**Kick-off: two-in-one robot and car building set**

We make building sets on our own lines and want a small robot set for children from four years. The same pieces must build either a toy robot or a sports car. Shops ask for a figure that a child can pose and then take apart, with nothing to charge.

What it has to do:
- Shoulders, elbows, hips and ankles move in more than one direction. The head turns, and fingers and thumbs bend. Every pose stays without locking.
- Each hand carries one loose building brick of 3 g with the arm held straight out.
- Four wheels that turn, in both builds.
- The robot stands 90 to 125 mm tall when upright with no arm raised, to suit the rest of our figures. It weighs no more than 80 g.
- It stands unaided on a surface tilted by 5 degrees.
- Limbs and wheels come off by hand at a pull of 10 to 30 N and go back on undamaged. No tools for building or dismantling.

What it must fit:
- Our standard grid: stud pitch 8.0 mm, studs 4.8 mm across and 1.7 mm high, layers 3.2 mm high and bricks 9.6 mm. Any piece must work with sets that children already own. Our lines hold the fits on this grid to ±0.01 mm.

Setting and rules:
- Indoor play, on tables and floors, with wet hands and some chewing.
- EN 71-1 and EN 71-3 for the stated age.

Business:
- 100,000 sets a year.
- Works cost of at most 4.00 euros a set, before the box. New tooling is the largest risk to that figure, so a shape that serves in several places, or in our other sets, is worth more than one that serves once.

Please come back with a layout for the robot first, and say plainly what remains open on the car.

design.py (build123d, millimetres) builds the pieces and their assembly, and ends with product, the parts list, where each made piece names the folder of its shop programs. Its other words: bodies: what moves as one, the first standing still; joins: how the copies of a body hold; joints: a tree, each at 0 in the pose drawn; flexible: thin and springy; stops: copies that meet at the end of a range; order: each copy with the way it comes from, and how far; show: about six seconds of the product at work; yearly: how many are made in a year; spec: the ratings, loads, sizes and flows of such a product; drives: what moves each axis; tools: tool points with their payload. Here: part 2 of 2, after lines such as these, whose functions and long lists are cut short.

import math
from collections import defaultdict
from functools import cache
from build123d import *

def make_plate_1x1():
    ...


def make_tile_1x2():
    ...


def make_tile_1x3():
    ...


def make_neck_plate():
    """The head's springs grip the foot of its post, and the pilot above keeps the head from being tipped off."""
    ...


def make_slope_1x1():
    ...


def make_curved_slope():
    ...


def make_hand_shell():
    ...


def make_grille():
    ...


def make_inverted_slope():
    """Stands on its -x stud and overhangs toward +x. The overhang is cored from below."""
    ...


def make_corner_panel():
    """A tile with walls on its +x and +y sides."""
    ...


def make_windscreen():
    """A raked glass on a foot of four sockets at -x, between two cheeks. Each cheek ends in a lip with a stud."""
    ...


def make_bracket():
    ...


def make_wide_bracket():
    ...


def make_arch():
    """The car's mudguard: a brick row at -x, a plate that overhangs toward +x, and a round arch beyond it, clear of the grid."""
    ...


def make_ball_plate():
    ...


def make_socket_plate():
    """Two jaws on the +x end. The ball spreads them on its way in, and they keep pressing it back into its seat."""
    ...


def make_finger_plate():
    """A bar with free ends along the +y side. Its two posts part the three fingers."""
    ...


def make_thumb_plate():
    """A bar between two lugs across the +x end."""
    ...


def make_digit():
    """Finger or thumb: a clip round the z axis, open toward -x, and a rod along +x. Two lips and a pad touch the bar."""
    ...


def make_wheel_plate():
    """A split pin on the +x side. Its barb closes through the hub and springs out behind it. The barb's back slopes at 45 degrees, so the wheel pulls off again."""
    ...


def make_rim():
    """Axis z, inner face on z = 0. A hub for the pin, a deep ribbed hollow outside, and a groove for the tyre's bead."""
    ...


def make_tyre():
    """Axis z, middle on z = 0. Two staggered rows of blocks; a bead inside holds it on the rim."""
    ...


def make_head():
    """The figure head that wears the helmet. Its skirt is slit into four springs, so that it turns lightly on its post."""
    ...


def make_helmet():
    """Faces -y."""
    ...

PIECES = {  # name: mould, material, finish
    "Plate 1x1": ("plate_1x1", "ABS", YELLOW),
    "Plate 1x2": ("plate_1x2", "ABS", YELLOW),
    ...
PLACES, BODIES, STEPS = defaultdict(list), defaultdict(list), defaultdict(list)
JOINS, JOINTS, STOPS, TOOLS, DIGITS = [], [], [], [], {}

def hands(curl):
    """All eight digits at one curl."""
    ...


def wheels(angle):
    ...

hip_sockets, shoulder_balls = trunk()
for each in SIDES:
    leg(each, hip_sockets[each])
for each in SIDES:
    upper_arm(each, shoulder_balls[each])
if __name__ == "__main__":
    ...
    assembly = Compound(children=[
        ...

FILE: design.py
        *[place * make_tile_1x2() for place in PLACES["Red tile"]],  # Red tile
        *[place * make_tile_1x3() for place in PLACES["Tile 1x3"]],  # Tile 1x3
        *[place * make_neck_plate() for place in PLACES["Neck plate"]],  # Neck plate
        *[place * make_slope_1x1() for place in PLACES["Slope 1x1"]],  # Slope 1x1
        *[place * make_curved_slope() for place in PLACES["Curved slope"]],  # Curved slope
        *[place * make_curved_slope() for place in PLACES["Black curved slope"]],  # Black curved slope
        *[place * make_hand_shell() for place in PLACES["Hand shell"]],  # Hand shell
        *[place * make_grille() for place in PLACES["Grille"]],  # Grille
        *[place * make_inverted_slope() for place in PLACES["Inverted slope"]],  # Inverted slope
        *[place * make_corner_panel() for place in PLACES["Corner panel"]],  # Corner panel
        *[place * make_plate_1x1() for place in PLACES["Clear plate"]],  # Clear plate
        *[place * make_windscreen() for place in PLACES["Windscreen"]],  # Windscreen
        *[place * make_bracket() for place in PLACES["Bracket"]],  # Bracket
        *[place * make_wide_bracket() for place in PLACES["Wide bracket"]],  # Wide bracket
        *[place * make_arch() for place in PLACES["Arch"]],  # Arch
        *[place * make_ball_plate() for place in PLACES["Ball plate"]],  # Ball plate
        *[place * make_socket_plate() for place in PLACES["Socket plate"]],  # Socket plate
        *[place * make_finger_plate() for place in PLACES["Finger plate"]],  # Finger plate
        *[place * make_thumb_plate() for place in PLACES["Thumb plate"]],  # Thumb plate
        *[place * make_digit() for place in PLACES["Digit"]],  # Digit
        *[place * make_wheel_plate() for place in PLACES["Wheel plate"]],  # Wheel plate
        *[place * make_rim() for place in PLACES["Rim"]],  # Rim
        *[place * make_tyre() for place in PLACES["Tyre"]],  # Tyre
        *[place * make_head() for place in PLACES["Head"]],  # Head
        *[place * make_helmet() for place in PLACES["Helmet"]],  # Helmet
    ])

STRETCH = {"right elbow.lean": 80, "left elbow.tilt": 58, "right shoulder.tilt": 20, "left shoulder.lean": 20, "left shoulder.tilt": -15}
PUNCH = {"right shoulder.tilt": 0, "right shoulder.lean": -30, "left shoulder.tilt": -30, "left elbow.tilt": 10}
KICK = {"right hip.tilt": 45, "right ankle.lean": -40}
STEP = {"left hip.tilt": -22, "left hip.lean": 10, "left hip.turn": -40, "left ankle.tilt": 1, "left ankle.lean": 8}

product = {
    "name": "Brick-built toy robot",  # the second way to build these pieces, the car, isn't laid out
    "yearly": 100000,
    "pieces": {
        name: {"folder": folder, "material": material, "finish": finish, **({"flexible": True} if name in ("Socket plate", "Digit", "Head") else {})}
        for name, (folder, material, finish) in PIECES.items()
    },
    "bodies": dict(BODIES),
    "joins": JOINS,
    "joints": JOINTS,
    "stops": STOPS,
    "drives": [],  # the toy has no motor, cell or cable
    "tools": TOOLS,
    "order": STEPS["trunk"],
    "show": [
        {"move": {"neck.turn": 45, **hands(-15)}, "seconds": 0.8},
        {"move": {"neck.turn": -45, **STRETCH}, "seconds": 1.1},
        {"move": {"neck.turn": 0, **hands(100), **PUNCH}, "seconds": 1.0},
        {"move": {**KICK, **wheels(180)}, "seconds": 0.9},
        {"move": dict.fromkeys(KICK, 0), "seconds": 0.6},
        {"move": {**STEP, **wheels(360)}, "seconds": 0.8},
        {"move": dict.fromkeys([*STEP, *STRETCH, *PUNCH, *DIGITS], 0), "seconds": 1.0},
    ],
    "spec": {"grams": 69},
}
